**Background**

Our retail customers want a flying spinner toy for children from eight years: a small caged flyer with propeller drive, held between finger and thumb, flicked into a spin and let go. It is used indoors and on dry days outdoors, and is caught by hand, often clumsily. We are a toy maker with our own injection moulding shop. Our moulds open in one direction, without side slides, and assembly is by hand with small presses.

**Goals**

- Take off from a flick, light up in flight, and stop driving when caught.
- Spin standing on a table as well.
- Give 0.11 h of throw-and-catch play per charge, from a 3.7 V supply at about 5 W in steady hover.
- Recharge within 30 minutes from a 5 V, 0.5 A USB port, through the customer's Micro-B cable (socket mouth 6.9 x 1.85 mm).
- 500,000 a year, at a factory cost of no more than US$4.50.

**Constraints**

- At most 90 mm across and 60 mm tall as it stands on the table.
- At most 48 mm between finger and thumb in flight trim.
- At most 27 g.
- A 30 N pinch must neither damage the toy nor brake its drive.
- It must survive a 10 N sideways knock on either gripping face, and 20 N from a catching hand on the rim.
- A flat-ended 9 mm rod must not pass into the cage from any side.
- A fingertip pressing with 20 N on the cage above the blades must not touch them.
- Charging must be blocked when the battery is below 0 °C or above 45 °C.

## Design

## What a throw and a catch ask

The toy must lift itself, so mass comes first. I planned on 22 g; the pieces add up to about 25 g by estimate. The hard loads come from hands: 30 N through the grip, 10 N sideways on a gripping face, 20 N on the rim. None of them may reach the running propeller.

## Something must take the propeller's torque

| Layout, at the brief's limits | Result |
|---|---|
| Four rotors side by side in 90 mm | About 35 mm each, 3,800 mm² of disc together, near that of one 69 mm propeller, but four motors and attitude control; the cost aim rules it out |
| Two coaxial propellers, turning opposite ways | A second motor and propeller set adds about 4 g: 25 + 4 = 29 g, over the limit |
| One propeller, with the cage as counter-rotor | One motor; the spin steadies the flight |

I take the third. Eight vanes pitched 35° join pod and rim. The propeller's reaction turns the cage the other way, and the vanes push air in the same direction as the blades. Battery, motor and board all turn with the cage, so no slip ring is needed. A sensor on the board reads the spin, to start the motor and to stop it at a catch.

## The pinch must bypass the propeller

Each finger hub could run on its own stub, one on the pod and one on the guard. The 30 N would then press the guard toward the blades. Instead one steel spindle runs through the whole toy. The guard hub bears on an E-clip in the spindle's groove, and the spindle bottoms in the pod hub. The propeller has 0.3 mm of end play under the spindle's neck, so a pinch cannot clamp it. When the toy lands on its guard hub, the cage's weight goes through the propeller's bearings; drops must show that they bear it.

A pinch at the hubs' edges bends the spindle all along: 30 N x 15 mm = 450 N mm. On 1.5 mm (0.331 mm³) that is 1,360 MPa, about the yield of hardened 420. The journal is therefore 2 mm (0.785 mm³, 573 MPa), and the clip's groove and the knurled end are 1.9 mm (0.673 mm³, 669 MPa). The groove's square corners can at least double that locally, to about the yield, so their radius must be set before release. Annealed stainless would still bend, so the spindle is hardened 420. A 10 N knock on the guard hub, 15.25 mm above the upper pod bearing's middle, brings only 152.5 / 0.785 = 194 MPa.

The same pinch tips the pod hub toward the cover. On a 1.5 mm spindle a gap of 1.2 mm would close near 17 N by estimate, so 30 N would take 1.2 x 30 / 17 = 2.1 mm. The pod hub stands 2.2 mm off the cover, and the 2 mm journal is three times as stiff.

It also bends the spindle toward the pinion, whenever the motor passes the pinched edge: 450 x 14 / (2 x 200,000 x 0.785) = 0.02 rad at the upper pod bearing, and about 0.07 mm at the teeth, 2.9 mm above it. That is all the clearance between the wheel's tips and the pinion's roots, with none left for tolerances. The wheel's teeth must be shortened or the centres widened before release, and a 30 N pinch at the edge must then show that the gears still run free.

The spindle turns in two 2 x 4 x 2 ball bearings in the pod, 14 mm apart. The propeller has two of the same on the spindle. With plain bores its friction would drag the finger hubs round. Thrust passes through a brass washer into the upper pod bearing.

## A fast motor for a slow propeller

The cost aim chooses a brushed coreless motor switched by MOSFETs over a brushless one with a three-phase driver. It is 7 x 16 mm, 19,000 rpm/V, 0.67 ohm, 0.49 mN m/A.

The 69 mm propeller needs an estimated 2.3 mN m. Driven directly, that takes 2.3 / 0.49 = 4.7 A and leaves 19,000 x (3.7 - 4.7 x 0.67) = 10,500 rpm. With 11 and 34 teeth, 3.09 to 1:

- Torque at 1.75 A: 0.49 x 1.75 x 3.09 x 0.92 = 2.4 mN m.
- Speed: 19,000 x (3.7 - 1.75 x 0.67) / 3.09 = 15,500 rpm against the cage.

Module 0.3 puts the motor 6.75 mm off centre. Half the can (3.5 mm) and half the bearing tube (3.15 mm) fill 6.65 mm of that, so the motor stands close beside the spindle.

The motor loses 1.56² x 0.67 = 1.6 W in a hover. Four narrow staves hold it and leave most of the can bare. A slot through cover and board lets air in, and a window at the pod's face lets it out. At an estimated 35 K/W the can reaches about 80 °C in a 25 °C room, not far below where ABS softens; the staves' grip and the cell's warmth are still to be worked out.

## A pod that balances

At 3,700 rpm (estimated), each 0.1 mm of offset gives 0.025 kg x 0.0001 m x 387² = 0.37 N, more than the toy's weight. The cell therefore stands opposite the motor: 3.15 g at 6.55 mm against 2.75 g at 6.75 mm. Three vanes are 1.8 mm thick instead of 1.2, to offset the socket, the light strip and the cell's heavy end.

The 100 mAh pouch is a high-rate grade. A stall draws 5.5 A at 3.7 V, within its 60 C bursts of 6 A; a full cell's 4.2 V could drive 6.3 A, so the controller must hold the duty down to suit. Charging at 0.29 A is 2.9 C of the permitted 4 C. Its thermistor blocks charging outside 0 to 45 °C. Foam 2 mm thick, squeezed 0.6 mm, holds it and lets it swell.

Seven soldered leads have service loops that let the board come 12 mm out: two to the motor, three to the cell, two to the strip.

## A cage that keeps fingers out

Rings and ribs cover the blades; a closed mesh would cost mass and airflow. The widest opening, between the tie rings on the vane side, is 7.6 mm. The guard's middle is open, and the 30 mm guard hub leaves a 6.7 mm gap there.

With ribs 1.4 to 1.9 mm deep and rings of 1.5 mm, a hard point might start to yield a rib near 11 N. Both are 1.5 times as deep as that, and grow away from the blades.

Four latches hold the guard while it is screwed, but they engage only about 0.3 mm, so four screws between them carry the catches. From the rim a catch goes through the vanes' necks at the pod. At 1.2 mm thick these would see an estimated 44 MPa, about ABS's yield, so each neck is 0.8 mm thicker than its vane.

## Pieces at 500,000 a year

This volume pays for a mould for every plastic piece.

| Piece (one each) | Material | Process and its demand |
|---|---|---|
| Vaned half with pod | ABS | Moulded; webs fill the wedge under each vane and windows open under the barbs, so no slides |
| Guard | ABS | Moulded; parting follows the dome |
| Pod cover, guard hub, pod hub | ABS | Moulded; all openings along the axis |
| Tip | PP | Moulded hollow |
| Propeller | PP | Moulded; blades thick enough to fill |
| Gear wheel | Acetal | Moulded; gate on a face that runs on nothing |
| Pinion, collar | PA6 | Moulded |
| Spindle | Stainless 420 | Cold headed, knurled, grooved, hardened, ground, blackened |
| Thrust washer | Brass C260 | Stamped |
| Foam tape | Foam | Die cut |
| Board | FR4 | Etched and reflowed |

Bought: motor, cell, light strip, the board's chips (not in the model yet), socket, switch, four ball bearings, E-clip, four 1.4 x 7 and three 1.4 x 6 thread-forming screws.

## Putting it together, and opening it

1. Press the bearings into the pod; push in the motor with its pinion, then the cell with its foam. Stick on the strip.
2. Thread the leads into the board and seat it; solder them from outside, the cell's red one last, and screw on the cover.
3. Thread guard hub, clip, collar, propeller set and washer on the spindle. Its diameters step down from the head, so all but the clip slide on from below.
4. Push the spindle through the pod, bring the teeth into mesh, and press on the pod hub.
5. Snap and screw on the guard; plug in the tip.

To reach the cell, the pod hub must be pulled off its press fit first. That stays open: from 2027, EU rules ask for cells that the user can remove. If the toy is to sell there, the pod hub needs a fastening that common tools undo, and the cell a plug in place of its soldered leads.

## Check against the brief

| Target | Verdict |
|---|---|
| 90 mm across, 60 mm tall | Met: 80.2 mm over the latches, 54.5 mm with tip |
| 48 mm grip | Met: 42.9 mm, tip unplugged |
| 27 g | Met by estimate: about 25 g, only 2 g under; to be weighed with the board's chips on |
| Take-off | To be tested: estimated lift 28 g at 3.7 V, a thin margin over 25 g; if the cell sags below the hover's 3.4 V before the play time is up, propeller or mass must change |
| Start, stop at a catch, lights, table spin | To be tested |
| 3.7 V, about 5 W | Met by estimate: 3.4 V x 1.56 A = 5.3 W in hover |
| 0.11 h of play | To be tested: 0.37 Wh / 5.3 W is only 4.2 minutes of steady hover, so the motor must rest 36% of the time |
| 30 minutes' charge, Micro-B cable | Time to be tested: 0.1 Ah / 0.29 A = 21 minutes, plus the taper at the end and any wait for a warm cell; past 30, the current must rise toward the cell's 4 C. Cable met: the socket's mouth is 6.9 x 1.85 mm |
| Charging blocked outside 0 to 45 °C | Provided by thermistor and charger; to be tested |
| 30 N pinch | Drive stays free by estimate in a central pinch; at its edge the pod hub stays clear of the cover by estimate, but the gears may rub, so their clearance must grow and then be tested; spindle at 669 MPa without the groove's notch, which is to be worked out; strength of hubs, clip and bearings to be tested |
| 10 N knocks | Spindle holds at 194 MPa; hubs, bearings and pod to be tested |
| 20 N on the rim | To be tested: an estimated 44 x 1.2 / 2 = 26 MPa at the vanes' necks, against ABS's yield of about 44 MPa |
| 9 mm rod | Met: 7.6 mm at most |
| 20 N fingertip | To be tested: at least 0.6 mm left over the blades by estimate; a hard point may start to yield a rib near 11 N x 1.5² = 25 N, if the deeper rings still spread the load over as many ribs, which a hard point at 20 N must show |
| 500,000 a year | Provided for: the plastic pieces are moulded, the metal ones headed or stamped; output to be tested |
| US$4.50 | Not costed; one brushed motor and moulds without slides serve it, four ball bearings don't; pieces and hand assembly must be priced before release |

design.py (build123d, millimetres) builds the pieces and their assembly, and ends with product, the parts list, where each made piece names the folder of its shop programs. Its other words: bodies: what moves as one, the first standing still; joins: how the copies of a body hold; joints: a tree, each at 0 in the pose drawn; holds_by: the pair that keeps a setting, or hand, or load; flexible: thin and springy; couples: gears, screws, belts and cables; cables: drawn only; order: each copy with the way it comes from, and how far; show: about six seconds of the product at work; spins: how it spins; yearly: how many are made in a year; spec: the ratings, loads, sizes and flows of such a product; drives: what moves each axis; balances: it walks, flies, swims or balances; tolerances: datums, sizes and fits that matter, by piece. Part 1 of 2:

FILE: design.py
"""Caged flying spinner: a geared coreless motor turns one propeller inside a vaned cage, between two free finger hubs."""

import functools
import math

from build123d import *


# Heights are measured from the seam between the two cage halves, angles about the spindle.
SEAM = 40.1  # above the point of the tip
DRAFT = 0.6  # degrees
WALL = 0.9

# Rim joint: four latches and four screws alternate on eight posts
RIM_R = 40
POSTS, POST_ARC, SLOT_H = 8, 17, 1.8
LATCHES, LATCH_W, LATCH_IN, LATCH_BARB, LATCH_TOP = 4, 4.5, 39.05, 0.35, 3.4
LATCH_SEAT = 2.45  # underside of the barbs, clear of the guard's ledge
LATCH_WINDOW = 0.85  # under each barb, for the steel that forms it
RIM_SCREW_R, RIM_SCREW_SEAT = 37.7, -3.3
SCREW_PILOT, SCREW_CLEAR, SCREW_POCKET, BOSS_D = 1.1, 1.55, 3, 3  # for thread-forming screws 1.4
RIM_SCREW_L, COVER_SCREW_L = 7, 6  # each bites two and a half diameters deep

# Guard
LEDGE, GUARD_RING_R, GUARD_RING_TOP = 2.3, 38.1, 5.95
PILOT_TOP = RIM_SCREW_SEAT + RIM_SCREW_L + 0.5
PILOT_VENT_R, PILOT_VENT_D = 38.45, 0.9  # each pilot hole opens through the top of the rim
GUARD_RINGS = [(22.4, 11.45, 1.3), (30.7, 9.45, 1.1)]  # radius, top, width
RIBS, RIB_W, BAR_H = 16, 1.2, 2.25
RIB_DEPTHS = (2.1, 2.85)  # at the inner ring and at the rim, where a catching finger bends them most
RIB_SWEEP = [6, 4.3, 0]  # degrees at the inner ring, the middle ring and the rim

# Vaned half
BAND_T, BAND_BOTTOM, SHELF, FOOT_R, FOOT_BOTTOM = 1.2, -3.8, -3.1, 37.5, -6.7
DOME_R, DOME_AT, DOME_LOW = 48, 9, -16.1  # arc of the dome on which the vanes' low edges and the tie rings lie, and its lowest point
SPINE_R, SPINE_AT, SPINE_LOW = 27, 17.3, -15.7  # the arc from which each vane is drawn out at its pitch
VANES, VANE_PITCH, VANE_T, SPINE_Y = 8, 35, 1.2, -1
VANE_NECK_FILLET = 1.7  # every knock on the rim passes this inside corner
VANE_NECK_EXTRA, VANE_NECK_END = 0.8, 19.3  # the neck is so much thicker than its vane, out to this radius
TRIM_VANES, TRIM_VANE_T = (4, 5, 6), 1.8  # thicker, to balance socket, strip and the pouch's heavy end on the spindle
TIE_RINGS, TIE_W, TIE_H = [22, 30.4], 1.1, 1.2

# Pod
POD_R, POD_BORE_R, POD_WAIST, POD_FACE, POD_MOUTH = 14.5, 13.35, -15.2, -2.7, -22.3
POD_CEILING = POD_FACE - 1
MOTOR_ANGLE, USB_ANGLE, SWITCH_ANGLE = -25, 22.5, 125
POD_SCREW_R, POD_SCREWS, POD_BOSS_D, PILOT_DEPTH, BOSS_CORE_D = 12.3, 3, 3, 5.3, 1.5  # the cover's screws
PAD_ANGLES, PAD_R, PAD_D = [53, 175, 265], 11.7, 3.5
INNER_PADS, INNER_PAD_R, INNER_PAD_D = 2, 4.3, 2.8
ARC_RIB_R = 7.3
POD_WINDOWS = [(USB_ANGLE, 6, -10), (-120, 3.6, -7.5)]  # angle, width, sill: the way out for the strip and the motor's cooling air, and a blind notch
WINDOW_R = 12.2
USB_NOTCH, SWITCH_NOTCH = (8.4, -17.5), (4.4, -18.9)  # width, top
TUBE_D, TUBE_END, TUBE_BORE = 6.3, -18, 3.3
SOCKET_L, SOCKET_D, PINION_HOLE = 9, 9.4, 4.5  # a split sleeve that leaves three quarters of the can in the air
SOCKET_STAVES, STAVE_W, STAVE_RIB_W = 4, 2.4, 0.5
PARTITION_U, PARTITION_W, PARTITION_H, PARTITION_T = -3.3, 11, 10, 1.2
BAY_RIBS, BAY_RIB_PITCH, BAY_RIB_T, BAY_RIB_H, BAY_RAMP = 3, 3, 1.2, 14, 2.5  # behind the cell, with a ramp for its foam

# Cover and board
COVER_R, COVER_T, COVER_LIP, COVER_HOLE, COVER_SINK = 14.3, 1, 1, 5.4, 0.4
COVER_Z = POD_MOUTH - COVER_T
BOARD_R, BOARD_T, BOARD_HOLE = POD_BORE_R - 0.1, 0.8, 5
BOARD_Z = POD_MOUTH + COVER_LIP
BOARD_TOP = BOARD_Z + BOARD_T
LAMP, LAMP_HOLE = (0.7, 9.2), 2  # the charge lamp shines through the cover
MOTOR_STOP, MOTOR_STOP_D, MOTOR_STOP_GAP = (8.9, -2.4), 1.8, 0.2  # a post of the cover behind the motor's rim
# The spinning pod draws air in behind the motor, through a slot in cover and board: its end, its other end in each, its width
VENT_START, COVER_VENT_END, BOARD_VENT_END, VENT_W = (6.6, 1.4), (7.3, 0), (8.5, -2.1), 3.2
USB_R, SWITCH_R, SWITCH_TRAVEL = 9.9, 10.2, 1.5
USB_W, USB_H, USB_BACK, USB_FRONT = 7.5, 2.5, -1.55, 4  # USB Micro-B receptacle, mouth 6.9 x 1.85
SWITCH_W, SWITCH_H, SWITCH_BACK, SWITCH_FRONT, KNOB_W, KNOB_H, KNOB_OUT = 6.7, 1.4, -1, 1.6, 1.3, 1.1, 3.5  # the knob stands proud of the pod, for a fingertip
# Plated holes of the seven leads, soldered from the cover's side: u toward the motor, v across
LEAD_PADS = {"cell-": (-2.6, -10.9), "thermistor": (-0.2, -11.2), "cell+": (2.2, -11), "motor+": (4.6, -10.2), "motor-": (6.8, -8.9),
             "strip+": (-2.8, 10.8), "strip-": (-0.6, 11.2)}

# Spindle and bearings
SPINDLE_D, SPINDLE_L, HEAD_D, HEAD_H = 2, 39.9, 3.6, 0.6
NECK_D, END_D, END_L = 2.8, 1.9, 9  # the neck carries the guard hub; the knurled end passes the bearings
RUNNING_PLAY, KNURL_BITE = 0.12, 0.05
BEARING_D, BEARING_W, SHIELD_D, BEARING_SEAT = 4, 2, 3.4, 3.96  # ball bearings 672ZZ, two in the pod and two in the wheel
INNER_RING_D = 2.6
UPPER_BEARING_Z = -4
WASHER_D, WASHER_HOLE, WASHER_T = 3.1, 2.1, 0.5
CLIP_D, CLIP_T, CLIP_GAP, GROOVE_D, GROOVE_W = 4.5, 0.5, 1.6, 1.9, 0.55  # E-clip DIN 6799 1.9 and its groove
CLIP_LAND = 0.6  # of the neck, under the clip
COLLAR_D, COLLAR_FACE_D, COLLAR_L = 4, 3, 1
END_PLAY = 0.3  # of the propeller under the neck's shoulder

# Gears, 3.09 to 1
MODULE, PRESSURE_ANGLE, SHIFT, BACKLASH = 0.3, 20, 0.35, 0.1
PINION_TEETH, WHEEL_TEETH = 11, 34
RATIO = WHEEL_TEETH / PINION_TEETH
CENTRES = MODULE * (PINION_TEETH + WHEEL_TEETH) / 2
PINION_TIP_R, PINION_L, PINION_BORE = 2, 2.6, 0.96
WHEEL_TIP_R, WHEEL_W, WHEEL_NOSE = 5.3, 1.6, 0.6
DRIVE_D, DRIVE_FLATS, DRIVE_PRESS, WHEEL_BORE = 6.3, 5.6, 0.05, 3.4  # the wheel's sleeve in the propeller
WHEEL_Z = UPPER_BEARING_Z + BEARING_W + WASHER_T

# Propeller
BLADES, PROP_HUB_D, PROP_HUB_H, PROP_ANGLE = 3, 8, 4.8, -142
BLADE_T, BLADE_LAND = 0.8, 0.55  # thick enough for the melt to fill
PROP_Z = WHEEL_Z + WHEEL_NOSE + WHEEL_W
# Blade sections: x along it; y and z of the trailing edge; y and z of the leading edge; camber
# The root lies low on the hub, just over the pinion, so that the spinning blade's pull doesn't lever its tip toward the guard
BLADE = [(2.2, -2.2, 2.6, 2.2, 1.2, 0.1), (8, -4.8, 3.4, 3.2, 1, 0.5), (14, -6.6, 4, 3.7, 0.1, 0.9), (20, -7.5, 3.8, 4.1, -0.5, 1.1),
         (26, -7, 3.2, 4.3, -0.5, 1), (30.5, -5.6, 2.5, 3.9, -0.3, 0.7), (34.1, -3.8, 1.9, 3, 0, 0.4)]

# Guard hub, from the foot of its boss
COLLAR_Z = PROP_Z + PROP_HUB_H
CLIP_Z = COLLAR_Z + COLLAR_L + END_PLAY + CLIP_LAND
GUARD_HUB_Z = CLIP_Z + CLIP_T
HUB_R, HUB_WALL, HUB_SKIRT, HUB_TOP, HUB_CENTRE, HUB_BOSS_D = 15, 1.35, 0.7, 6.5, 5.2, 5
HUB_SPOKES, SPOKE_W, SPOKE_H, HUB_ANGLE = 8, 1.1, 2.2, 21.5
HUB_WINDOWS = [(5.3, 8.6), (9.7, HUB_R - HUB_WALL)]
HEAD_SEAT, HEAD_PLAY = 4.35, 0.15
SPINDLE_Z = GUARD_HUB_Z + HEAD_SEAT + HEAD_PLAY
NECK_L = SPINDLE_Z - CLIP_Z + CLIP_LAND

# Pod hub, from its outer face, and tip
TIP_H, TIP_R, TIP_PINS, PIN_CIRCLE_R, PIN_D, PIN_HOLE, PIN_L = 11.6, 8.7, 3, 7.9, 1.3, 1.2, 1.5
PIN_FLATS = 1.05  # only the pins' corners crush in the holes
TIP_WALL = 1.1
NAIL_NOTCH_W, NAIL_NOTCH_H = 5, 0.8  # between the pins, to prise the tip off
POD_HUB_Z = TIP_H - SEAM
POD_HUB_H, POD_HUB_WEB, POD_HUB_WALL, POD_SPOKES, POD_SPOKE_W, POD_HUB_ANGLE = 3, 1.5, 1, 6, 1.7, 10
POD_HUB_CROWN, POD_HUB_CROWN_R, POD_BOSS_FOOT_D, POD_BOSS_TOP_D = 2.7, 7, 4.8, 4  # the web thickens toward the tapered boss
POD_HUB_WINDOWS = [(4.6, 7.1), (9.2, 13.6)]

# Motor, cell and LED strip
MOTOR_D, MOTOR_L, SHAFT_D, SHAFT_OUT, MOTOR_SEAT = 7, 16, 1, 4.3, 6.9
CELL_T, CELL_H, CELL_L, CELL_TAPED, CELL_TOP = 6.5, 14, 17, 3.5, -4.4  # over all, with 0.5 or more of room at its ends and edges
TAPE_T, TAPE_W, TAPE_H, TAPE_CORNER, TAPE_SQUEEZE = 2, 8, 9, 1, 0.6  # holds the cell on the partition, and lets it swell
STRIP_W, STRIP_T, STRIP_KNEE, STRIP_GLUE = 4.2, 0.25, 31.2, 0.03
STRIP_PATH = [(12.7, 5.5), (24, 3), (35.5, 1.1)]  # its middle line in plan
SADDLE_START, SADDLE_W, STRIP_STOP_H = 17.9, 1.8, 0.8  # a rib of the vane under the strip, and a stop at its outer end
STRIP_LEDS = [(17.6, 4.3), (27.1, 2.45), (33.4, 1.4)]
STRIP_PADS = [(14, 5.15), (22.6, 3.25)]
LED_L, LED_W, LED_H, STRIP_PAD_L, STRIP_PAD_W, STRIP_PAD_GAP, STRIP_PAD_T = 3.5, 2.8, 0.7, 2.5, 1.1, 1.8, 0.06
CELL_LEAD_D, MOTOR_LEAD_D, LEAD_D = 0.9, 0.7, 0.6  # AWG 28 for cell and motor, AWG 32 for strip and thermistor
LOOP_Z = -10  # where the leads' service loops turn; they let the board come 12 out of its seat

# Limits of the press fits, under and over the drawn diameters: no bore ends up wider than what it grips
SEAT_LIMITS, PINION_LIMITS = [-0.03, 0.04], [-0.05, 0.015]
KNURL_LIMITS, POD_HUB_LIMITS = [0, 0.035], [-0.025, 0.04]  # the knurl is measured over its crests
SLEEVE_LIMITS, PROPELLER_LIMITS = [-0.01, 0.07], [-0.06, 0.02]

ON_FLOOR = (Align.CENTER, Align.CENTER, Align.MIN)
SLOPE = math.tan(math.radians(DRAFT))
RISE = math.tan(math.radians(VANE_PITCH))


def polar(r, angle):
    return r * math.cos(math.radians(angle)), r * math.sin(math.radians(angle))


def in_pod(u, v):
    """Plan position of a point that lies u toward the motor and v across."""
    return polar(math.hypot(u, v), MOTOR_ANGLE + math.degrees(math.atan2(v, u)))


def vent(end):
    """The cooling slot behind the motor, in plan."""
    with BuildSketch() as slot:
        SlotCenterPoint(in_pod(*[(a + b) / 2 for a, b in zip(VENT_START, end)]), in_pod(*end), VENT_W)
    return slot.sketch


def section(points, plane=Plane.XZ):
    """A closed outline; a corner with a third number is rounded to that radius."""
    with BuildSketch() as sketch:
        with BuildLine():
            Polyline(*[p[:2] for p in points], close=True)
        make_face()
        for x, y, radius in (p for p in points if len(p) > 2):
            fillet(sketch.vertices().sort_by_distance((x, y, 0))[0], radius)
    return plane * sketch.sketch.face()


def turned(points):
    """The solid that an outline of (radius, height) sweeps about z."""
    with BuildPart() as solid:
        revolve(section(points), Axis.Z)
    return solid.part


def post(d, start, end, at=(0, 0)):
    """A round post, or the pin for a hole, that is d across at start and drafted toward end."""
    tip = d / 2 - SLOPE * abs(end - start)
    return Pos(*at) * turned([(0, start), (d / 2, start), (tip, end), (0, end)])


def window_row(inner, outer, count, spoke, corner):
    """The openings between two radii and straight spokes, one of which lies on x."""
    with BuildSketch() as row:
        Circle(outer)
        Circle(inner, mode=Mode.SUBTRACT)
        with PolarLocations(outer / 2, count):
            Rectangle(outer + 1, spoke, mode=Mode.SUBTRACT)
        fillet(row.vertices(), corner)
    return row.sketch


# ---------------------------------------------------------------- guard

def guard_crown():
    """Radius and top height of the three rings that the ribs join."""
    return [ring[:2] for ring in GUARD_RINGS] + [(GUARD_RING_R, GUARD_RING_TOP)]


def guard_rib():
    """One swept rib with a rounded back, which deepens from the inner ring to the rim."""
    path = Edge.make_three_point_arc(*[(*polar(r, sweep), z - 0.08) for (r, z), sweep in zip(guard_crown(), RIB_SWEEP)])
    half, (shallow, deep) = RIB_W / 2, RIB_DEPTHS
    with BuildPart() as rib:
        cuts = []
        for station in (0, 0.25, 0.5, 0.75, 1):
            way, depth = path % station, shallow + station * (deep - shallow)
            plane = Plane(path @ station, x_dir=(-way.Y, way.X, 0), z_dir=(way.X, way.Y, 0))
            cuts.append(section([(-half, -depth), (half, -depth), (half, 0, 0.35), (-half, 0, 0.35)], plane))
        loft(cuts)
    return rib.part


def guard_pilots():
    return [post(SCREW_PILOT + 0.04, 0, PILOT_TOP, polar(RIM_SCREW_R, k * 360 / LATCHES)) for k in range(LATCHES)]


def pilot_vents():
    return [post(PILOT_VENT_D, GUARD_RING_TOP + 1, PILOT_TOP - 0.4, polar(PILOT_VENT_R, k * 360 / LATCHES)) for k in range(LATCHES)]


@functools.cache
def make_guard():
    """Open dome over the propeller. A screw boss lies on x."""
    inner, outer = GUARD_RING_R - 0.55, GUARD_RING_R + 0.55
    with BuildPart() as guard:
        revolve(section([(RIM_R - WALL, 0), (RIM_R, 0), (RIM_R - 0.03, LEDGE, 0.3), (outer, LEDGE), (outer - 0.08, GUARD_RING_TOP, 0.5),
                         (inner, GUARD_RING_TOP, 0.3), (inner + 0.08, LEDGE - WALL), (RIM_R - WALL - 0.03, LEDGE - WALL)]), Axis.Z)
        for r, top, width in GUARD_RINGS:
            a, b = r - width / 2, r + width / 2
            revolve(section([(a, top - BAR_H - 0.1), (b, top - BAR_H - 0.2), (b, top - 0.1, 0.35), (a, top + 0.15, 0.35)]), Axis.Z)
        with PolarLocations(0, RIBS):
            add(guard_rib())

        # Screw bosses, with their pilot holes
        with PolarLocations(0, LATCHES):
            with Locations((RIM_SCREW_R, 0)):
                add(post(BOSS_D, 0, GUARD_RING_TOP - 0.14) & turned([(30, 0), (RIM_R - 0.5, 0), (RIM_R - 0.5, LEDGE + 0.3), (outer - 0.2, LEDGE + 1.3),
                                                                     (outer - 0.2, 9), (30, 9)]).moved(Pos(-RIM_SCREW_R, 0)))
        add(guard_pilots() + pilot_vents(), mode=Mode.SUBTRACT)

        # A backed notch for each latch
        with PolarLocations(LATCH_IN - 0.5, LATCHES, 180 / LATCHES):
            Box(1.1, LATCH_W + 2, LEDGE - 0.5, align=ON_FLOOR)
        with BuildSketch():
            with PolarLocations(LATCH_IN + 0.98, LATCHES, 180 / LATCHES):
                Rectangle(2, LATCH_W + 0.2)
        extrude(amount=LEDGE + 1, taper=-2 * DRAFT, mode=Mode.SUBTRACT)
    return guard.part


# ---------------------------------------------------------------- vaned half

def dome_z(r):
    return DOME_LOW + DOME_R - math.sqrt(DOME_R ** 2 - (r - DOME_AT) ** 2)


def spine_z(x, lift=0):
    """Height of the spine's arc, or of the arc that lies lift above it."""
    return SPINE_LOW + SPINE_R - math.sqrt((SPINE_R - lift) ** 2 - (x - SPINE_AT) ** 2)


def spine_arc(start, end, lift=0):
    return [(x, spine_z(x, lift)) for x in (start, (start + end) / 2, end)]


def pitched(profile, plan, draft=0):
    """A profile along the spine, drawn out across the vane at its pitch and trimmed to a plan."""
    with BuildPart() as sheet:
        extrude(Plane.XZ.offset(-SPINE_Y) * profile, 14, dir=(0, 1, RISE), both=True)
        extrude(Pos(0, 0, DOME_LOW - 2) * plan, 20, dir=(0, 0, 1), taper=draft, mode=Mode.INTERSECT)
    return sheet.part


@functools.cache
def vane_plan():
    """A stepped neck at the pod, then a sickle that narrows toward the rim."""
    root, tip, neck = POD_BORE_R + 0.2, RIM_R - 1, (17.4, 3.2)
    with BuildSketch() as plan:
        with BuildLine():
            Polyline((17.6, 7.6), neck, (root, 3.2), (root, -1.5), (16, -1.5), (16, SPINE_Y))
            ThreePointArc((16, SPINE_Y), (26, 0.9), (tip, -1.6))
            Line((tip, -1.6), (tip, 2.2))
            ThreePointArc((tip, 2.2), (28, 6.4), (17.6, 7.6))
        make_face()
        fillet(plan.vertices().sort_by(Axis.Y)[-1], 1.3)
        fillet(plan.vertices().sort_by_distance((*neck, 0))[0], VANE_NECK_FILLET)
    return plan.sketch.face()


def vane_layer(lift, floor=None):
    """What lies in the vane's plan under the height lift: down to its underside, or to a floor."""
    with BuildSketch() as profile:
        with BuildLine():
            top = ThreePointArc(*spine_arc(12, RIM_R, lift))
            low = ThreePointArc(*spine_arc(12, RIM_R)) if floor is None else Line((12, floor), (RIM_R, floor))
            Line(top @ 0, low @ 0)
            Line(top @ 1, low @ 1)
        make_face()
    return pitched(profile.sketch.face(), vane_plan(), 1.2 * DRAFT)


def tie_section(r, top):
    """A tie ring's section, rounded on the outside and drafted up to top."""
    bottom = dome_z(r) - 0.1
    half = TIE_W / 2 + SLOPE * (top - bottom)
    return [(r - TIE_W / 2, bottom, 0.35), (r + TIE_W / 2, bottom, 0.35), (r + half, top), (r - half, top)]


def vane_neck(lift):
    """What thickens a vane at the pod, up to the height lift, with a ramp at its outer end."""
    ramp = VANE_NECK_END + 0.7
    profile = section([(12, spine_z(12, VANE_T / 2)), (ramp, spine_z(ramp, VANE_T / 2)), *reversed(spine_arc(12, VANE_NECK_END, lift))], Plane.XY)
    return pitched(profile, vane_plan(), 1.2 * DRAFT)


@functools.cache
def vane(thickness):
    """One vane. Webs fill the wedge under it at the pod, at each tie ring and at the rim, so that the mould can open."""
    under = vane_layer(VANE_T / 2, floor=-30)
    root = [(POD_BORE_R + 0.3, dome_z(POD_R) - 0.3), (POD_R + 0.4, dome_z(POD_R) - 0.3), (POD_R + 0.6, 0), (POD_BORE_R + 0.3, 0)]
    foot = [(FOOT_R - 0.75, FOOT_BOTTOM + 0.2), (FOOT_R, FOOT_BOTTOM + 0.2), (RIM_R - 1, SHELF), (RIM_R - 1, 0), (FOOT_R - 0.85, 0)]
    with BuildPart() as blade:
        add(vane_layer(thickness))
        add(vane_neck(thickness + VANE_NECK_EXTRA))
        for web in (root, foot, *(tie_section(r, 0) for r in TIE_RINGS)):
            add(under & turned(web))
        add(inside_rim(), mode=Mode.INTERSECT)
    return blade.part


def strip_plan(width):
    """A band along the LED strip's middle line, in plan."""
    with BuildSketch() as plan:
        with BuildLine():
            right, left = ([(x, y + side * width / 2) for x, y in STRIP_PATH] for side in (-1, 1))
            ThreePointArc(*right)
            Line(right[-1], left[-1])
            ThreePointArc(*left[::-1])
            Line(left[0], right[0])
        make_face()
    return plan.sketch.face()


def strip_saddle():
    """On the first vane: a rib that carries the LED strip, and a stop that takes its centrifugal pull."""
    top, end = spine_z(STRIP_KNEE, VANE_T), STRIP_PATH[2]
    rib = section([(SADDLE_START - 0.2, spine_z(SADDLE_START, VANE_T / 2)), *spine_arc(SADDLE_START, STRIP_KNEE + 0.3, VANE_T / 2)[1:],
                   (STRIP_KNEE + 0.3, top), (SADDLE_START, top)], Plane.XY)
    stop = section([(end[0] + 0.1, spine_z(end[0], VANE_T / 2)), (FOOT_R, spine_z(end[0], VANE_T / 2) + 1.6), (FOOT_R, spine_z(end[0], VANE_T + STRIP_STOP_H)),
                    (end[0] + 0.15, spine_z(end[0], VANE_T + STRIP_STOP_H))], Plane.XY)
    with BuildSketch() as stop_plan:
        with Locations(end):
            Rectangle(6, SADDLE_W)
    return [pitched(rib, strip_plan(SADDLE_W), 1.2 * DRAFT), pitched(stop, stop_plan.sketch.face(), 1.2 * DRAFT)]


def inside_rim(floor=-25):
    """All that lies inside the middle of the rim's lower ring."""
    return turned([(0, floor), (FOOT_R, floor), (FOOT_R, FOOT_BOTTOM + 0.3), (FOOT_R + 0.7, BAND_BOTTOM), (FOOT_R + 0.7, 0), (0, 0)])


def screw_pocket():
    """Room for a rim screw's head, open toward the pod side and through the lower ring."""
    with BuildPart() as pocket:
        with BuildSketch(Plane.XY.offset(RIM_SCREW_SEAT)):
            with Locations((RIM_SCREW_R, 0)):
                Circle(SCREW_POCKET / 2)
                Rectangle(SCREW_POCKET / 2, SCREW_POCKET - 0.6, align=(Align.MIN, Align.CENTER))
        extrude(amount=-8, taper=-DRAFT)
        add(post(SCREW_CLEAR + 0.05, RIM_SCREW_SEAT, 0, (RIM_SCREW_R, 0)))
    return pocket.part


def latch_window():
    with BuildPart() as window:
        with BuildSketch(Plane.XY.offset(LATCH_SEAT)):
            with Locations((LATCH_IN - LATCH_WINDOW / 2, 0)):
                Rectangle(LATCH_WINDOW, LATCH_W + 0.02)
        extrude(amount=-11, taper=-DRAFT)
    return window.part


def wall_notch(angle, width, start, end, inner):
    """A notch in the pod's wall that is width across at its closed end, start, and opens toward end."""
    half, flare = width / 2, 2 * SLOPE * abs(end - start)
    with BuildPart() as notch:
        extrude(section([(-half, start, 0.5), (half, start, 0.5), (half + flare, end), (-half - flare, end)], Plane.YZ.offset(POD_R + 0.1)), POD_R, dir=(-1, 0, 0))
        extrude(section([(inner, start), (RIM_R, start), (RIM_R, end), (inner - flare / 2, end)]), width, both=True, mode=Mode.INTERSECT)
    return Rot(0, 0, angle) * notch.part


def pod_windows():
    return [wall_notch(angle, width, sill, POD_FACE + 1, WINDOW_R) for angle, width, sill in POD_WINDOWS]


def pod_screw_places():
    return [polar(POD_SCREW_R, MOTOR_ANGLE + k * 360 / POD_SCREWS) for k in range(POD_SCREWS)]


def boss_cores():
    """The holes that core the cover's screw bosses from the pod's face."""
    return [post(BOSS_CORE_D, POD_FACE + 0.4, BOARD_TOP + PILOT_DEPTH, at) for at in pod_screw_places()]


def motor_socket():
    """Four staves round the motor's can, each with a straight rib. One leans on the bearing tube and one on a boss, so these set the gears' centres"""
    seat, bore, outer, mouth, lean = MOTOR_SEAT / 2, MOTOR_D / 2, SOCKET_D / 2, POD_CEILING - SOCKET_L, SLOPE * SOCKET_L

    def sector(ring, width):
        across = section([(-width / 2 - lean, POD_CEILING), (width / 2 + lean, POD_CEILING), (width / 2, mouth), (-width / 2, mouth)], Plane.YZ)
        return turned(ring) & extrude(across, SOCKET_D, dir=(1, 0, 0), mode=Mode.PRIVATE)

    stave = sector([(bore, POD_CEILING), (bore + lean, mouth + 0.5), (bore + 0.3, mouth), (outer - lean, mouth), (outer, POD_CEILING)], STAVE_W)
    stave += sector([(seat, POD_CEILING), (seat, mouth + 1.2), (bore + 0.2, mouth + 0.5), (bore + 0.2, POD_CEILING)], STAVE_RIB_W)
    return [Rot(0, 0, MOTOR_ANGLE) * Pos(CENTRES, 0) * Rot(0, 0, k * 360 / SOCKET_STAVES) * stave for k in range(SOCKET_STAVES)]


def cell_bay():
    """The partition on which the cell lies, and the ribs that back its foam; all have lead-ins"""
    def wall(outline, width, height):
        flank = [(width / 2, POD_CEILING + 0.1), (width / 2 - SLOPE * height, POD_CEILING - height)]
        across = section(flank + [(-v, z) for v, z in reversed(flank)], Plane.YZ)
        return extrude(section(outline), width, both=True, mode=Mode.PRIVATE) & extrude(across, POD_R, both=True, mode=Mode.PRIVATE)

    top, end, lean = POD_CEILING + 0.1, POD_CEILING - PARTITION_H, SLOPE * PARTITION_H
    back = PARTITION_U + PARTITION_T
    partition = wall([(PARTITION_U, top), (back, top), (back - lean, end), (PARTITION_U + 0.4, end), (PARTITION_U + lean, end + 0.8)], PARTITION_W, PARTITION_H)
    face, end = PARTITION_U - CELL_T - TAPE_T + TAPE_SQUEEZE, POD_CEILING - BAY_RIB_H
    rib = wall([(face, top), (face - SLOPE * BAY_RIB_H, end + BAY_RAMP), (face - 1.2, end), (-POD_R, end), (-POD_R, top)], BAY_RIB_T, BAY_RIB_H)
    inside = Cylinder(POD_BORE_R + 0.3, 2 * -POD_MOUTH, mode=Mode.PRIVATE)
    ribs = [Pos(0, (k - (BAY_RIBS - 1) / 2) * BAY_RIB_PITCH) * rib & inside for k in range(BAY_RIBS)]
    return [Rot(0, 0, MOTOR_ANGLE) * piece for piece in (partition, *ribs)]


def pod():
    """The cup for motor, cell and board, open toward the cover."""
    face_r = POD_R - 2 * SLOPE * (POD_FACE - POD_WAIST)
    mouth_r = POD_R - 1.5 * SLOPE * (POD_WAIST - POD_MOUTH)
    ceiling_r = POD_BORE_R - SLOPE * (POD_CEILING - POD_MOUTH)
    motor = polar(CENTRES, MOTOR_ANGLE)
    with BuildPart() as cup:
        revolve(section([(0, POD_FACE), (face_r, POD_FACE, 1), (POD_R, POD_WAIST), (mouth_r, POD_MOUTH), (POD_BORE_R, POD_MOUTH),
                         (ceiling_r, POD_CEILING, 0.3), (0, POD_CEILING)]), Axis.Z)

        # Inside: bearing tube, motor socket, the cell's bay and three bosses for the cover
        add(post(TUBE_D, POD_CEILING, TUBE_END))
        add(motor_socket() + cell_bay())
        with BuildSketch(Plane.XY.offset(BOARD_TOP)):
            with PolarLocations(POD_SCREW_R, POD_SCREWS, MOTOR_ANGLE):
                Circle(POD_BOSS_D / 2)
                Rectangle(POD_BOSS_D / 2, POD_BOSS_D, align=(Align.MIN, Align.CENTER))
        extrude(amount=POD_CEILING - BOARD_TOP + 0.1, taper=-DRAFT)

        # The wall behind the blind notch
        angle, width, sill = POD_WINDOWS[1]
        with BuildSketch(Plane.XY.offset(sill - BAND_T)):
            with PolarLocations(WINDOW_R, 1, angle):
                Rectangle(2 * BAND_T, width + 2 * BAND_T)
        extrude(amount=POD_CEILING - sill + BAND_T + 0.1, taper=-DRAFT)

        # On the face: bearing boss, pads, rings round the boss holes and an arc rib
        with Locations((0, 0, POD_FACE)):
            Cylinder(TUBE_D / 2 - 0.1, 0.5, align=ON_FLOOR)
        with Locations(*[(*polar(PAD_R, angle), POD_FACE - 0.4) for angle in PAD_ANGLES]):
            Cylinder(PAD_D / 2, 0.7, align=ON_FLOOR)
        with BuildSketch(Plane.XY.offset(POD_FACE)):
            with PolarLocations(INNER_PAD_R, INNER_PADS, MOTOR_ANGLE + 90):
                Circle(INNER_PAD_D / 2)
        extrude(amount=0.25)
        with Locations(*[(*at, POD_FACE - 0.4) for at in pod_screw_places()]):
            Cylinder(POD_BOSS_D / 2 + 0.1, 0.7, align=ON_FLOOR)
        with BuildSketch(Plane.XY.offset(POD_FACE)):
            SlotArc(CenterArc((0, 0), ARC_RIB_R, MOTOR_ANGLE + 90, 195, mode=Mode.PRIVATE), 1)
        extrude(amount=0.6)

        # Seats with lead-ins, and holes
        seat, top = BEARING_SEAT / 2, POD_FACE + 0.5
        revolve(section([(0, TUBE_END), (seat + 0.25, TUBE_END), (seat, TUBE_END + 0.3), (seat, TUBE_END + BEARING_W), (TUBE_BORE / 2, TUBE_END + BEARING_W),
                         (TUBE_BORE / 2 - 0.13, UPPER_BEARING_Z), (seat, UPPER_BEARING_Z), (seat, top - 0.3), (seat + 0.25, top), (0, top)]), Axis.Z, mode=Mode.SUBTRACT)
        with Locations((*motor, POD_CEILING)):
            Cylinder(PINION_HOLE / 2, POD_FACE - POD_CEILING, align=ON_FLOOR, mode=Mode.SUBTRACT)
        add([post(SCREW_PILOT + 0.05, BOARD_TOP, BOARD_TOP + PILOT_DEPTH, at) for at in pod_screw_places()], mode=Mode.SUBTRACT)
        add(boss_cores() + pod_windows(), mode=Mode.SUBTRACT)
        for angle, (width, top) in ((USB_ANGLE, USB_NOTCH), (SWITCH_ANGLE, SWITCH_NOTCH)):
            add(wall_notch(angle, width, top, POD_MOUTH - 1, WINDOW_R), mode=Mode.SUBTRACT)
    return cup.part


@functools.cache
def make_vaned_half():
    """Rim, eight pitched vanes, two tie rings and the pod. A latch lies on x."""
    band = RIM_R - BAND_T
    with BuildPart() as half:
        revolve(section([(band, -SLOT_H), (RIM_R, -SLOT_H), (RIM_R - 0.03, BAND_BOTTOM, 0.25), (FOOT_R + 1.4, BAND_BOTTOM - 0.25), (FOOT_R + 0.45, FOOT_BOTTOM, 0.4),
                         (FOOT_R - 0.6, FOOT_BOTTOM, 0.3), (FOOT_R + 0.45, SHELF), (band - 0.02, SHELF)]), Axis.Z)
        with PolarLocations(0, POSTS, -POST_ARC / 2):
            add(Solid.revolve(section([(band, -SLOT_H), (RIM_R, -SLOT_H), (RIM_R, 0), (band, 0)]), POST_ARC, Axis.Z))
        for r in TIE_RINGS:
            revolve(section(tie_section(r, dome_z(r) + TIE_H)), Axis.Z)
        add(pod())
        add([Rot(0, 0, k * 360 / VANES) * vane(TRIM_VANE_T if k in TRIM_VANES else VANE_T) for k in range(VANES)])
        add(strip_saddle())

        # Rim screws: a sunk seat and a boss up to the seam
        above_dome = turned([(33, dome_z(33) + 0.1), (FOOT_R, FOOT_BOTTOM + 0.1), (FOOT_R + 1.2, BAND_BOTTOM), (RIM_R - 0.5, BAND_BOTTOM + 0.3), (RIM_R - 0.5, 0), (33, 0)])
        with PolarLocations(0, LATCHES, 180 / LATCHES):
            add(post(SCREW_POCKET + 2 * WALL + 0.5, -10, RIM_SCREW_SEAT + 1.2, (RIM_SCREW_R, 0)) & above_dome)
            add(post(BOSS_D + 1, RIM_SCREW_SEAT, 0, (RIM_SCREW_R, 0)))
            add(screw_pocket(), mode=Mode.SUBTRACT)

        # Latches
        hook = section([(LATCH_IN - LATCH_BARB, BAND_BOTTOM + 0.1), (RIM_R - 0.2, BAND_BOTTOM + 0.1), (RIM_R + 0.12, -SLOT_H), (RIM_R + 0.06, LATCH_TOP, 0.3),
                        (LATCH_IN + 0.15, LATCH_TOP), (LATCH_IN - LATCH_BARB, LATCH_SEAT + 0.15)])
        backing = section([(FOOT_R - 0.5, FOOT_BOTTOM + 0.6), (FOOT_R + 0.2, FOOT_BOTTOM + 0.6), (FOOT_R + 1, SHELF - 0.05), (FOOT_R - 0.35, SHELF - 0.05)])
        flank = [(LATCH_W / 2 - 0.03, BAND_BOTTOM), (LATCH_W / 2, -SLOT_H - 0.1), (LATCH_W / 2 - 0.08, LATCH_TOP + 0.1)]
        front = section(flank + [(-y, z) for y, z in reversed(flank)], Plane.YZ)
        with PolarLocations(0, LATCHES):
            add(extrude(hook, LATCH_W, both=True, mode=Mode.PRIVATE) & extrude(front, RIM_R + 1, dir=(1, 0, 0), mode=Mode.PRIVATE))
            add(extrude(backing, LATCH_W / 2 + 1, both=True, mode=Mode.PRIVATE))
            add(latch_window(), mode=Mode.SUBTRACT)
    return half.part


def make_cover():
    """Closes the pod: its lip carries the board, two tongues fill the notches under socket and switch, a post backs the motor and a slot lets air in."""
    lip = POD_BORE_R - 0.1
    with BuildPart() as cover:
        revolve(section([(COVER_HOLE / 2, 0), (COVER_R, 0, 0.6), (COVER_R, COVER_T), (lip, COVER_T), (lip - 0.2, COVER_T + COVER_LIP), (lip - 1.1, COVER_T + COVER_LIP),
                         (lip - 1.1, COVER_T, 0.25), (COVER_HOLE / 2, COVER_T)]), Axis.Z)
        with BuildSketch(Plane.XY.offset(COVER_T)):
            with PolarLocations(POD_SCREW_R, POD_SCREWS, MOTOR_ANGLE):
                Circle(SCREW_POCKET / 2 + 0.6)
            Circle(lip - 0.4, mode=Mode.INTERSECT)
        extrude(amount=COVER_LIP)

        # The tongues grow out of the lip, and pass the board's edge flush with the pod's bore
        for inner, height in ((lip - 0.4, COVER_LIP), (POD_BORE_R, COVER_LIP + BOARD_T - 0.25)):
            with BuildSketch(Plane.XY.offset(COVER_T)):
                for angle, (width, _) in ((USB_ANGLE, USB_NOTCH), (SWITCH_ANGLE, SWITCH_NOTCH)):
                    with PolarLocations(POD_BORE_R, 1, angle):
                        Rectangle(4, width - 0.15)
                Circle(COVER_R, mode=Mode.INTERSECT)
                Circle(inner, mode=Mode.SUBTRACT)
            extrude(amount=height)

        # The screws lie sunk in notches of the rim
        with BuildSketch():
            with PolarLocations(POD_SCREW_R + 1, POD_SCREWS, MOTOR_ANGLE):
                SlotCenterToCenter(2, SCREW_CLEAR)
            with PolarLocations(lip - 0.35, POD_SCREWS, MOTOR_ANGLE):
                Rectangle(SCREW_POCKET, SCREW_POCKET, align=(Align.MIN, Align.CENTER))
        extrude(amount=COVER_T + COVER_LIP, mode=Mode.SUBTRACT)
        with BuildSketch():
            with PolarLocations(POD_SCREW_R, POD_SCREWS, MOTOR_ANGLE):
                Circle(SCREW_POCKET / 2)
                Rectangle(SCREW_POCKET, SCREW_POCKET, align=(Align.MIN, Align.CENTER))
        extrude(amount=COVER_SINK, mode=Mode.SUBTRACT)
        with Locations(in_pod(*LAMP)):
            Hole(LAMP_HOLE / 2)
        extrude(vent(COVER_VENT_END), COVER_T, mode=Mode.SUBTRACT)
        add(post(MOTOR_STOP_D, COVER_T, POD_CEILING - MOTOR_L - MOTOR_STOP_GAP - COVER_Z, in_pod(*MOTOR_STOP)))
    return cover.part


# ---------------------------------------------------------------- hubs, tip and spindle

def make_guard_hub():
    """Dished finger wheel that runs free on the spindle, between its head and the clip."""
    bore, inner, disc = (NECK_D + RUNNING_PLAY) / 2, HUB_R - HUB_WALL, HUB_WINDOWS[0][0]
    disc_top = HUB_CENTRE + 0.3
    with BuildPart() as hub:
        revolve(section([(bore + 0.2, 0), (HUB_BOSS_D / 2, 0), (HUB_BOSS_D / 2 + 0.05, HUB_CENTRE - 1.8, 0.5), (disc + 0.6, disc_top - SPOKE_H - 0.2),
                         (inner + 0.02, HUB_TOP - SPOKE_H), (inner + 0.15, HUB_SKIRT), (HUB_R + 0.05, HUB_SKIRT), (HUB_R - 0.05, HUB_TOP, 0.55), (inner + 0.3, HUB_TOP),
                         (disc - 0.3, disc_top), (HEAD_D / 2 + 0.1, HUB_CENTRE), (HEAD_D / 2 + 0.1, HEAD_SEAT), (bore, HEAD_SEAT), (bore, 0.3)]), Axis.Z)
        for a, b in HUB_WINDOWS:
            extrude(window_row(a, b, HUB_SPOKES, SPOKE_W, 0.35), HUB_TOP + 1, mode=Mode.SUBTRACT)
    return hub.part


def make_pod_hub():
    """Shallow finger wheel with a long boss, pressed on the spindle's knurled end until this bottoms."""
    floor, top = SPINDLE_Z - SPINDLE_L - POD_HUB_Z, TUBE_END - POD_HUB_Z
    bore, mouth = (END_D - KNURL_BITE) / 2, (SPINDLE_D + RUNNING_PLAY) / 2
    with BuildPart() as hub:
        revolve(section([(0, 0), (HUB_R, 0, 0.5), (HUB_R + 0.1, POD_HUB_H), (HUB_R + 0.1 - POD_HUB_WALL, POD_HUB_H, 0.5), (HUB_R - POD_HUB_WALL, POD_HUB_WEB, 0.3),
                         (POD_HUB_CROWN_R, POD_HUB_CROWN), (POD_BOSS_FOOT_D / 2, POD_HUB_CROWN, 0.8), (POD_BOSS_TOP_D / 2, top - 0.6), (INNER_RING_D / 2 + 0.15, top),
                         (mouth, top), (mouth, top - 0.5), (bore, top - 0.8), (bore, floor), (0, floor)]), Axis.Z)
        for a, b in POD_HUB_WINDOWS:
            extrude(window_row(a, b, POD_SPOKES, POD_SPOKE_W, 0.8), POD_HUB_H, mode=Mode.SUBTRACT)
        with PolarLocations(PIN_CIRCLE_R, TIP_PINS):
            Cylinder(PIN_HOLE / 2, POD_HUB_H, align=ON_FLOOR, mode=Mode.SUBTRACT)
    return hub.part


def tip_body(inset=0):
    """The pointed dome, or the room that lies inset inside it."""
    nose, waist = (0.75, 0.3 + 1.4 * inset), (4.4 - 0.8 * inset, 4.2 + 0.6 * inset)
    with BuildPart() as body:
        with BuildSketch(Plane.XZ):
            with BuildLine():
                TangentArc((0, 1.4 * inset), nose, tangent=(1, 0))
                flank = ThreePointArc(nose, waist, (TIP_R - 1.05 * inset, TIP_H - 0.7))
                Polyline(flank @ 1, (TIP_R - inset, TIP_H), (0, TIP_H), (0, 1.4 * inset))
            make_face()
        revolve(axis=Axis.Z)
    return body.part


def tip_pin():
    with BuildPart() as pin:
        revolve(section([(0, 0), (PIN_D / 2, 0), (PIN_D / 2, PIN_L - 0.3), (PIN_D / 2 - 0.2, PIN_L), (0, PIN_L)]), Axis.Z)
        Box(PIN_FLATS, PIN_FLATS, PIN_L, align=ON_FLOOR, mode=Mode.INTERSECT)
    return pin.part


def nail_notches():
    half, floor = NAIL_NOTCH_W / 2, TIP_H - NAIL_NOTCH_H
    outline = section([(0.3 - half, floor, 0.4), (half - 0.3, floor, 0.4), (half, TIP_H), (-half, TIP_H)], Plane.YZ)
    notch = extrude(outline, TIP_R + 1, dir=(1, 0, 0), mode=Mode.PRIVATE)
    return [Rot(0, 0, (k + 0.5) * 360 / TIP_PINS) * notch for k in range(TIP_PINS)]


def make_tip():
    """Hollow point for spinning on a table; three pins plug it into the pod hub."""
    with BuildPart() as tip:
        add(tip_body())
        add(tip_body(TIP_WALL), mode=Mode.SUBTRACT)
        with PolarLocations(0, TIP_PINS):
            add(Pos(PIN_CIRCLE_R, 0) * turned([(0, 6), (1.05, 6), (0.95, TIP_H), (0, TIP_H)]) & tip_body(TIP_WALL / 2))
        with PolarLocations(PIN_CIRCLE_R, TIP_PINS):
            add(Pos(0, 0, TIP_H) * tip_pin())
        add(nail_notches(), mode=Mode.SUBTRACT)
    return tip.part


def spindle_outline(stock=0):
    """From the end up: knurled end, journal, neck and head. Journal and neck are headed with so much stock a side, and ground."""
    end, journal, neck, step = END_D / 2, SPINDLE_D / 2 + stock, NECK_D / 2 + stock, END_L - SPINDLE_L
    return [(0, -SPINDLE_L), (end - 0.2, -SPINDLE_L), (end, 0.3 - SPINDLE_L), (end, step), (journal, step + 2 * (journal - end)),
            (journal, -NECK_L - 5 * stock), (neck, -NECK_L), (neck, 0), (HEAD_D / 2, 0), (HEAD_D / 2, HEAD_H - 0.2), (HEAD_D / 2 - 0.25, HEAD_H), (0, HEAD_H)]


def make_spindle():
    """The finger pinch goes from the guard hub through the clip in its groove, and down the spindle to the pod hub."""
    with BuildPart() as spindle:
        revolve(section(spindle_outline()), Axis.Z)
        with BuildSketch(Plane.XY.offset(CLIP_Z - SPINDLE_Z)):
            Circle(NECK_D)
            Circle(GROOVE_D / 2, mode=Mode.SUBTRACT)
        extrude(amount=GROOVE_W, mode=Mode.SUBTRACT)
    return spindle.part


def make_clip():
    """E-clip, open toward x."""
    with BuildPart() as clip:
        with BuildSketch():
            Circle(CLIP_D / 2)
            Circle(GROOVE_D / 2, mode=Mode.SUBTRACT)
            Rectangle(CLIP_D, CLIP_GAP, align=(Align.MIN, Align.CENTER), mode=Mode.SUBTRACT)
        extrude(amount=CLIP_T)
    return clip.part


def make_collar():
    """A loose spacer under the spindle's neck, which bears on the bearing's inner ring only"""
    bore, face = (SPINDLE_D + RUNNING_PLAY) / 2, COLLAR_FACE_D / 2
    with BuildPart() as collar:
        revolve(section([(bore + 0.1, 0), (face, 0), (COLLAR_D / 2, 0.4), (COLLAR_D / 2, COLLAR_L - 0.4), (face, COLLAR_L), (bore + 0.1, COLLAR_L),
                         (bore, COLLAR_L - 0.25), (bore, 0.25)]), Axis.Z)
    return collar.part


def make_thrust_washer():
    with BuildPart() as washer:
        with BuildSketch():
            Circle(WASHER_D / 2)
            Circle(WASHER_HOLE / 2, mode=Mode.SUBTRACT)
        extrude(amount=WASHER_T)
    return washer.part


def make_bearing_inner_ring(bore, ring_d):
    with BuildPart() as ring:
        Cylinder(ring_d / 2, BEARING_W, align=ON_FLOOR)
        Hole(bore / 2)
    return ring.part


def make_bearing_outer_ring(ring_d):
    """With its two sunk shields; the balls stay undrawn."""
    gap, shield, outer = ring_d / 2 + 0.03, SHIELD_D / 2, BEARING_D / 2
    with BuildPart() as ring:
        revolve(section([(gap, 0.15), (shield, 0.15), (shield, 0), (outer, 0, 0.1), (outer, BEARING_W, 0.1), (shield, BEARING_W),
                         (shield, BEARING_W - 0.15), (gap, BEARING_W - 0.15)]), Axis.Z)
    return ring.part


# ---------------------------------------------------------------- drive

def gear_outline(teeth, shift, tip):
    """Involute spur teeth, one of them on x."""
    alpha, pitch = math.radians(PRESSURE_ANGLE), MODULE * teeth / 2
    base, root = pitch * math.cos(alpha), pitch - MODULE * (1.25 - shift)
    thickness = MODULE * (math.pi / 2 + 2 * shift * math.tan(alpha)) - BACKLASH / 2

    def flank(r, side, tooth):
        roll = math.acos(min(base / r, 1))
        half = thickness / (2 * pitch) + math.tan(alpha) - alpha - math.tan(roll) + roll
        return polar(r, tooth * 360 / teeth + side * math.degrees(half))

    radii = (base, (base + tip) / 2, tip)
    with BuildSketch() as outline:
        with BuildLine():
            for k in range(teeth):
                for side in (-1, 1):
                    Line(flank(root, side, k), flank(base, side, k))
                    ThreePointArc(*[flank(r, side, k) for r in radii])
                Line(flank(tip, -1, k), flank(tip, 1, k))
                Line(flank(root, 1, k), flank(root, -1, k + 1))
        make_face()
        fillet(outline.vertices().filter_by(lambda corner: math.hypot(corner.X, corner.Y) < root + 0.01), MODULE / 4)
    return outline.sketch


def drive_section(less=0):
    """Round with two flats: it carries the torque from wheel to propeller."""
    with BuildSketch() as flats:
        Circle((DRIVE_D - less) / 2)
        Rectangle(2 * DRIVE_D, DRIVE_FLATS - less, mode=Mode.INTERSECT)
    return flats.sketch


def make_wheel():
    """It runs on the spindle, on a ball bearing at each end of its sleeve."""
    web, top = WHEEL_NOSE + WHEEL_W, WHEEL_NOSE + WHEEL_W + PROP_HUB_H
    seat, bore = BEARING_SEAT / 2, WHEEL_BORE / 2
    with BuildPart() as wheel:
        Cylinder(DRIVE_D / 2, WHEEL_NOSE, align=ON_FLOOR)
        extrude(Pos(0, 0, WHEEL_NOSE) * gear_outline(WHEEL_TEETH, -SHIFT, WHEEL_TIP_R), WHEEL_W, dir=(0, 0, 1))
        extrude(Pos(0, 0, web) * drive_section(), PROP_HUB_H)
        chamfer(wheel.edges().group_by(Axis.Z)[-1], 0.2)
        revolve(section([(0, 0), (seat + 0.15, 0), (seat, 0.3), (seat, BEARING_W), (bore, BEARING_W), (bore, top - BEARING_W), (seat, top - BEARING_W),
                         (seat, top - 0.3), (seat + 0.15, top), (0, top)]), Axis.Z, mode=Mode.SUBTRACT)
    return wheel.part


def make_pinion():
    bore = PINION_BORE / 2
    with BuildPart() as pinion:
        extrude(gear_outline(PINION_TEETH, SHIFT, PINION_TIP_R), PINION_L, dir=(0, 0, 1))
        revolve(section([(0, 0), (bore + 0.1, 0), (bore, 0.25), (bore, PINION_L), (0, PINION_L)]), Axis.Z, mode=Mode.SUBTRACT)
    return pinion.part


def camber_line(row, edge=0, middle=0):
    """Trailing edge, middle and leading edge of a blade section, raised by so much at the edges and in the middle."""
    x, y0, z0, y1, z1, camber = row
    return [(x, y0, z0 + edge), (x, (y0 + y1) / 2, (z0 + z1) / 2 - camber + middle), (x, y1, z1 + edge)]

def blade():
    with BuildPart() as wing:
        cuts = []
        for row in BLADE:
            back, front = (camber_line(row, side * BLADE_LAND / 2, side * (BLADE_T + 0.1) / 2) for side in (1, -1))
            cuts.append(Face(Wire([Edge.make_three_point_arc(*back), Edge.make_line(back[2], front[2]),
                                   Edge.make_three_point_arc(*front[::-1]), Edge.make_line(front[0], back[0])])))
        loft(cuts)
    return wing.part


def make_propeller():
    """Three cambered blades; turning counter-clockwise it blows toward the guard."""
    with BuildPart() as propeller:
        add(post(PROP_HUB_D, 0, PROP_HUB_H))
        with PolarLocations(0, BLADES):
            add(blade())
        extrude(drive_section(DRIVE_PRESS), PROP_HUB_H, mode=Mode.SUBTRACT)
        chamfer(propeller.faces().filter_by(Plane.XY).sort_by(Axis.Z)[0].inner_wires()[0].edges(), 0.25)
    return propeller.part


def make_motor_can():
    with BuildPart() as can:
        revolve(section([(0, 0.4 - MOTOR_L), (MOTOR_D / 2 - 0.5, 0.4 - MOTOR_L), (MOTOR_D / 2 - 0.5, -MOTOR_L), (MOTOR_D / 2, -MOTOR_L), (MOTOR_D / 2, 0, 0.4),
                         (1.25, 0), (1.25, 0.5), (SHAFT_D / 2 + 0.03, 0.5), (SHAFT_D / 2 + 0.03, 2 - MOTOR_L), (0, 2 - MOTOR_L)]), Axis.Z)
    return can.part


def make_motor_shaft():
    with BuildPart() as shaft:
        with Locations((0, 0, 3 - MOTOR_L)):
            Cylinder(SHAFT_D / 2, MOTOR_L - 3 + SHAFT_OUT, align=ON_FLOOR)
        chamfer(shaft.edges().group_by(Axis.Z)[-1], 0.1)
    return shaft.part


# ---------------------------------------------------------------- electrics

def make_board():
    with BuildPart() as board:
        with BuildSketch():
            Circle(BOARD_R)
            Circle(BOARD_HOLE / 2, mode=Mode.SUBTRACT)
            add(vent(BOARD_VENT_END), mode=Mode.SUBTRACT)
            with PolarLocations(POD_SCREW_R + 1, POD_SCREWS, MOTOR_ANGLE):
                SlotCenterToCenter(2, SCREW_CLEAR + 0.15, mode=Mode.SUBTRACT)
        extrude(amount=BOARD_T)
    return board.part


def make_usb_socket():
    """USB Micro-B receptacle, its mouth toward x."""
    def shell(w, h, z):
        return [(-w / 2 + 0.9, z), (w / 2 - 0.9, z), (w / 2, z + 0.75), (w / 2, z + h, 0.4), (-w / 2, z + h, 0.4), (-w / 2, z + 0.75)]

    with BuildPart() as socket:
        extrude(section(shell(USB_W, USB_H, 0), Plane.YZ.offset(USB_BACK)), USB_FRONT - USB_BACK, dir=(1, 0, 0))
        extrude(section(shell(6.9, 1.85, 0.3), Plane.YZ.offset(USB_FRONT)), 4, dir=(-1, 0, 0), mode=Mode.SUBTRACT)
        with Locations((USB_FRONT - 2.4, 0, 1.55)):
            Box(3.2, 5, 0.6)  # contact tongue
    return socket.part


def make_switch_case():
    """Side slide switch, its knob toward x."""
    with BuildPart() as case:
        with Locations(((SWITCH_BACK + SWITCH_FRONT) / 2, 0)):
            Box(SWITCH_FRONT - SWITCH_BACK, SWITCH_W, SWITCH_H, align=ON_FLOOR)
        with Locations((0, 0, SWITCH_H / 2)):
            Box(SWITCH_FRONT, KNOB_W + SWITCH_TRAVEL, KNOB_H + 0.06, align=(Align.MIN, Align.CENTER, Align.CENTER), mode=Mode.SUBTRACT)
    return case.part


def make_switch_knob():
    with BuildPart() as knob:
        with Locations((0.03, 0, SWITCH_H / 2)):
            Box(SWITCH_FRONT + KNOB_OUT, KNOB_W, KNOB_H, align=(Align.MIN, Align.CENTER, Align.CENTER))
        fillet(knob.faces().sort_by(Axis.X)[-1].edges(), 0.2)
    return knob.part


def make_cell():
    """Foil pouch on edge: its face toward the partition at x = 0, its top at z = 0."""
    with BuildPart() as cell:
        with Locations((-CELL_T / 2, CELL_TAPED / 2, -CELL_H / 2)):
            Box(CELL_T, CELL_L - CELL_TAPED, CELL_H)
        fillet(cell.edges().filter_by(Axis.Y) + cell.faces().sort_by(Axis.Y)[-1].edges(), 1.4)
    return cell.part


def make_cell_protection():
    """Protection board and thermistor, folded onto the sealed end of the pouch under polyimide tape."""
    with BuildPart() as end:
        with Locations((-CELL_T / 2 + 0.4, (CELL_TAPED - CELL_L) / 2, -CELL_H / 2)):
            Box(CELL_T - 1.2, CELL_TAPED, CELL_H - 1)
        fillet(end.edges().filter_by(Axis.Y) + end.faces().sort_by(Axis.Y)[0].edges(), 0.9)
    return end.part


def make_foam_tape():
    with BuildPart() as tape:
        with BuildSketch():
            RectangleRounded(TAPE_H, TAPE_W, TAPE_CORNER)
        extrude(amount=TAPE_T)
    return tape.part


STRIP_LIFT = VANE_T + STRIP_GLUE


def make_led_strip():
    """Flexible strip: it leaves the pod's window, and is stuck along saddle and vane up to the stop."""
    with BuildSketch() as profile:
        with BuildLine():
            ends = []
            for lift in (STRIP_LIFT, STRIP_LIFT + STRIP_T):
                stuck = ThreePointArc(*spine_arc(STRIP_KNEE, FOOT_R, lift))
                span = Line(stuck @ 0, (12, (stuck @ 0).Y))
                ends.append((span @ 1, stuck @ 1))
            for a, b in zip(*ends):
                Line(a, b)
        make_face()
    return pitched(profile.sketch.face(), strip_plan(STRIP_W * math.cos(math.radians(VANE_PITCH))))


def on_strip(x, y):
    """The place on the strip's upper face over a point in plan, its x along the strip."""
    lift = STRIP_LIFT + STRIP_T
    climb = (spine_z(x + 0.5, lift) - spine_z(x - 0.5, lift)) * (x > STRIP_KNEE)
    drift = (Edge.make_three_point_arc(*STRIP_PATH) % ((x - STRIP_PATH[0][0]) / (STRIP_PATH[2][0] - STRIP_PATH[0][0])))
    origin = (x, y, spine_z(max(x, STRIP_KNEE), lift) + (y - SPINE_Y) * RISE)
    return Plane(origin, x_dir=(drift.X, drift.Y, climb * drift.X + RISE * drift.Y), z_dir=(-climb, -RISE, 1)).location


def make_led():
    with BuildPart() as led:
        Box(LED_L, LED_W, LED_H, align=ON_FLOOR)
        with BuildSketch(Plane.XY.offset(LED_H)):
            RectangleRounded(LED_L - 0.7, LED_W - 0.7, 0.4)
            Rectangle(0.9, 0.9, mode=Mode.SUBTRACT)  # flasher chip
        extrude(amount=-0.15, mode=Mode.SUBTRACT)
    return led.part


def make_strip_terminal():
    with BuildPart() as pad:
        with BuildSketch():
            SlotOverall(STRIP_PAD_L, STRIP_PAD_W)
        extrude(amount=STRIP_PAD_T)
    return pad.part


def make_screw(length):
    """Pan-head thread-forming screw 1.4 with a cross recess."""
    with BuildPart() as screw:
        revolve(section([(0, -length), (0.15, -length), (0.7, 1.1 - length), (0.7, 0), (1.35, 0), (1.35, 0.65), (0.95, 1.15), (0, 1.15)]), Axis.Z)
        with Locations((0, 0, 1.15)):
            Box(1.5, 0.35, 1.3, mode=Mode.SUBTRACT)
            Box(0.35, 1.5, 1.3, mode=Mode.SUBTRACT)
    return screw.part


def at(z, angle=0, r=0):
    """A place z above the seam, turned by angle and r out from the spindle."""
    return Location((*polar(r, angle), SEAM + z), (0, 0, angle))
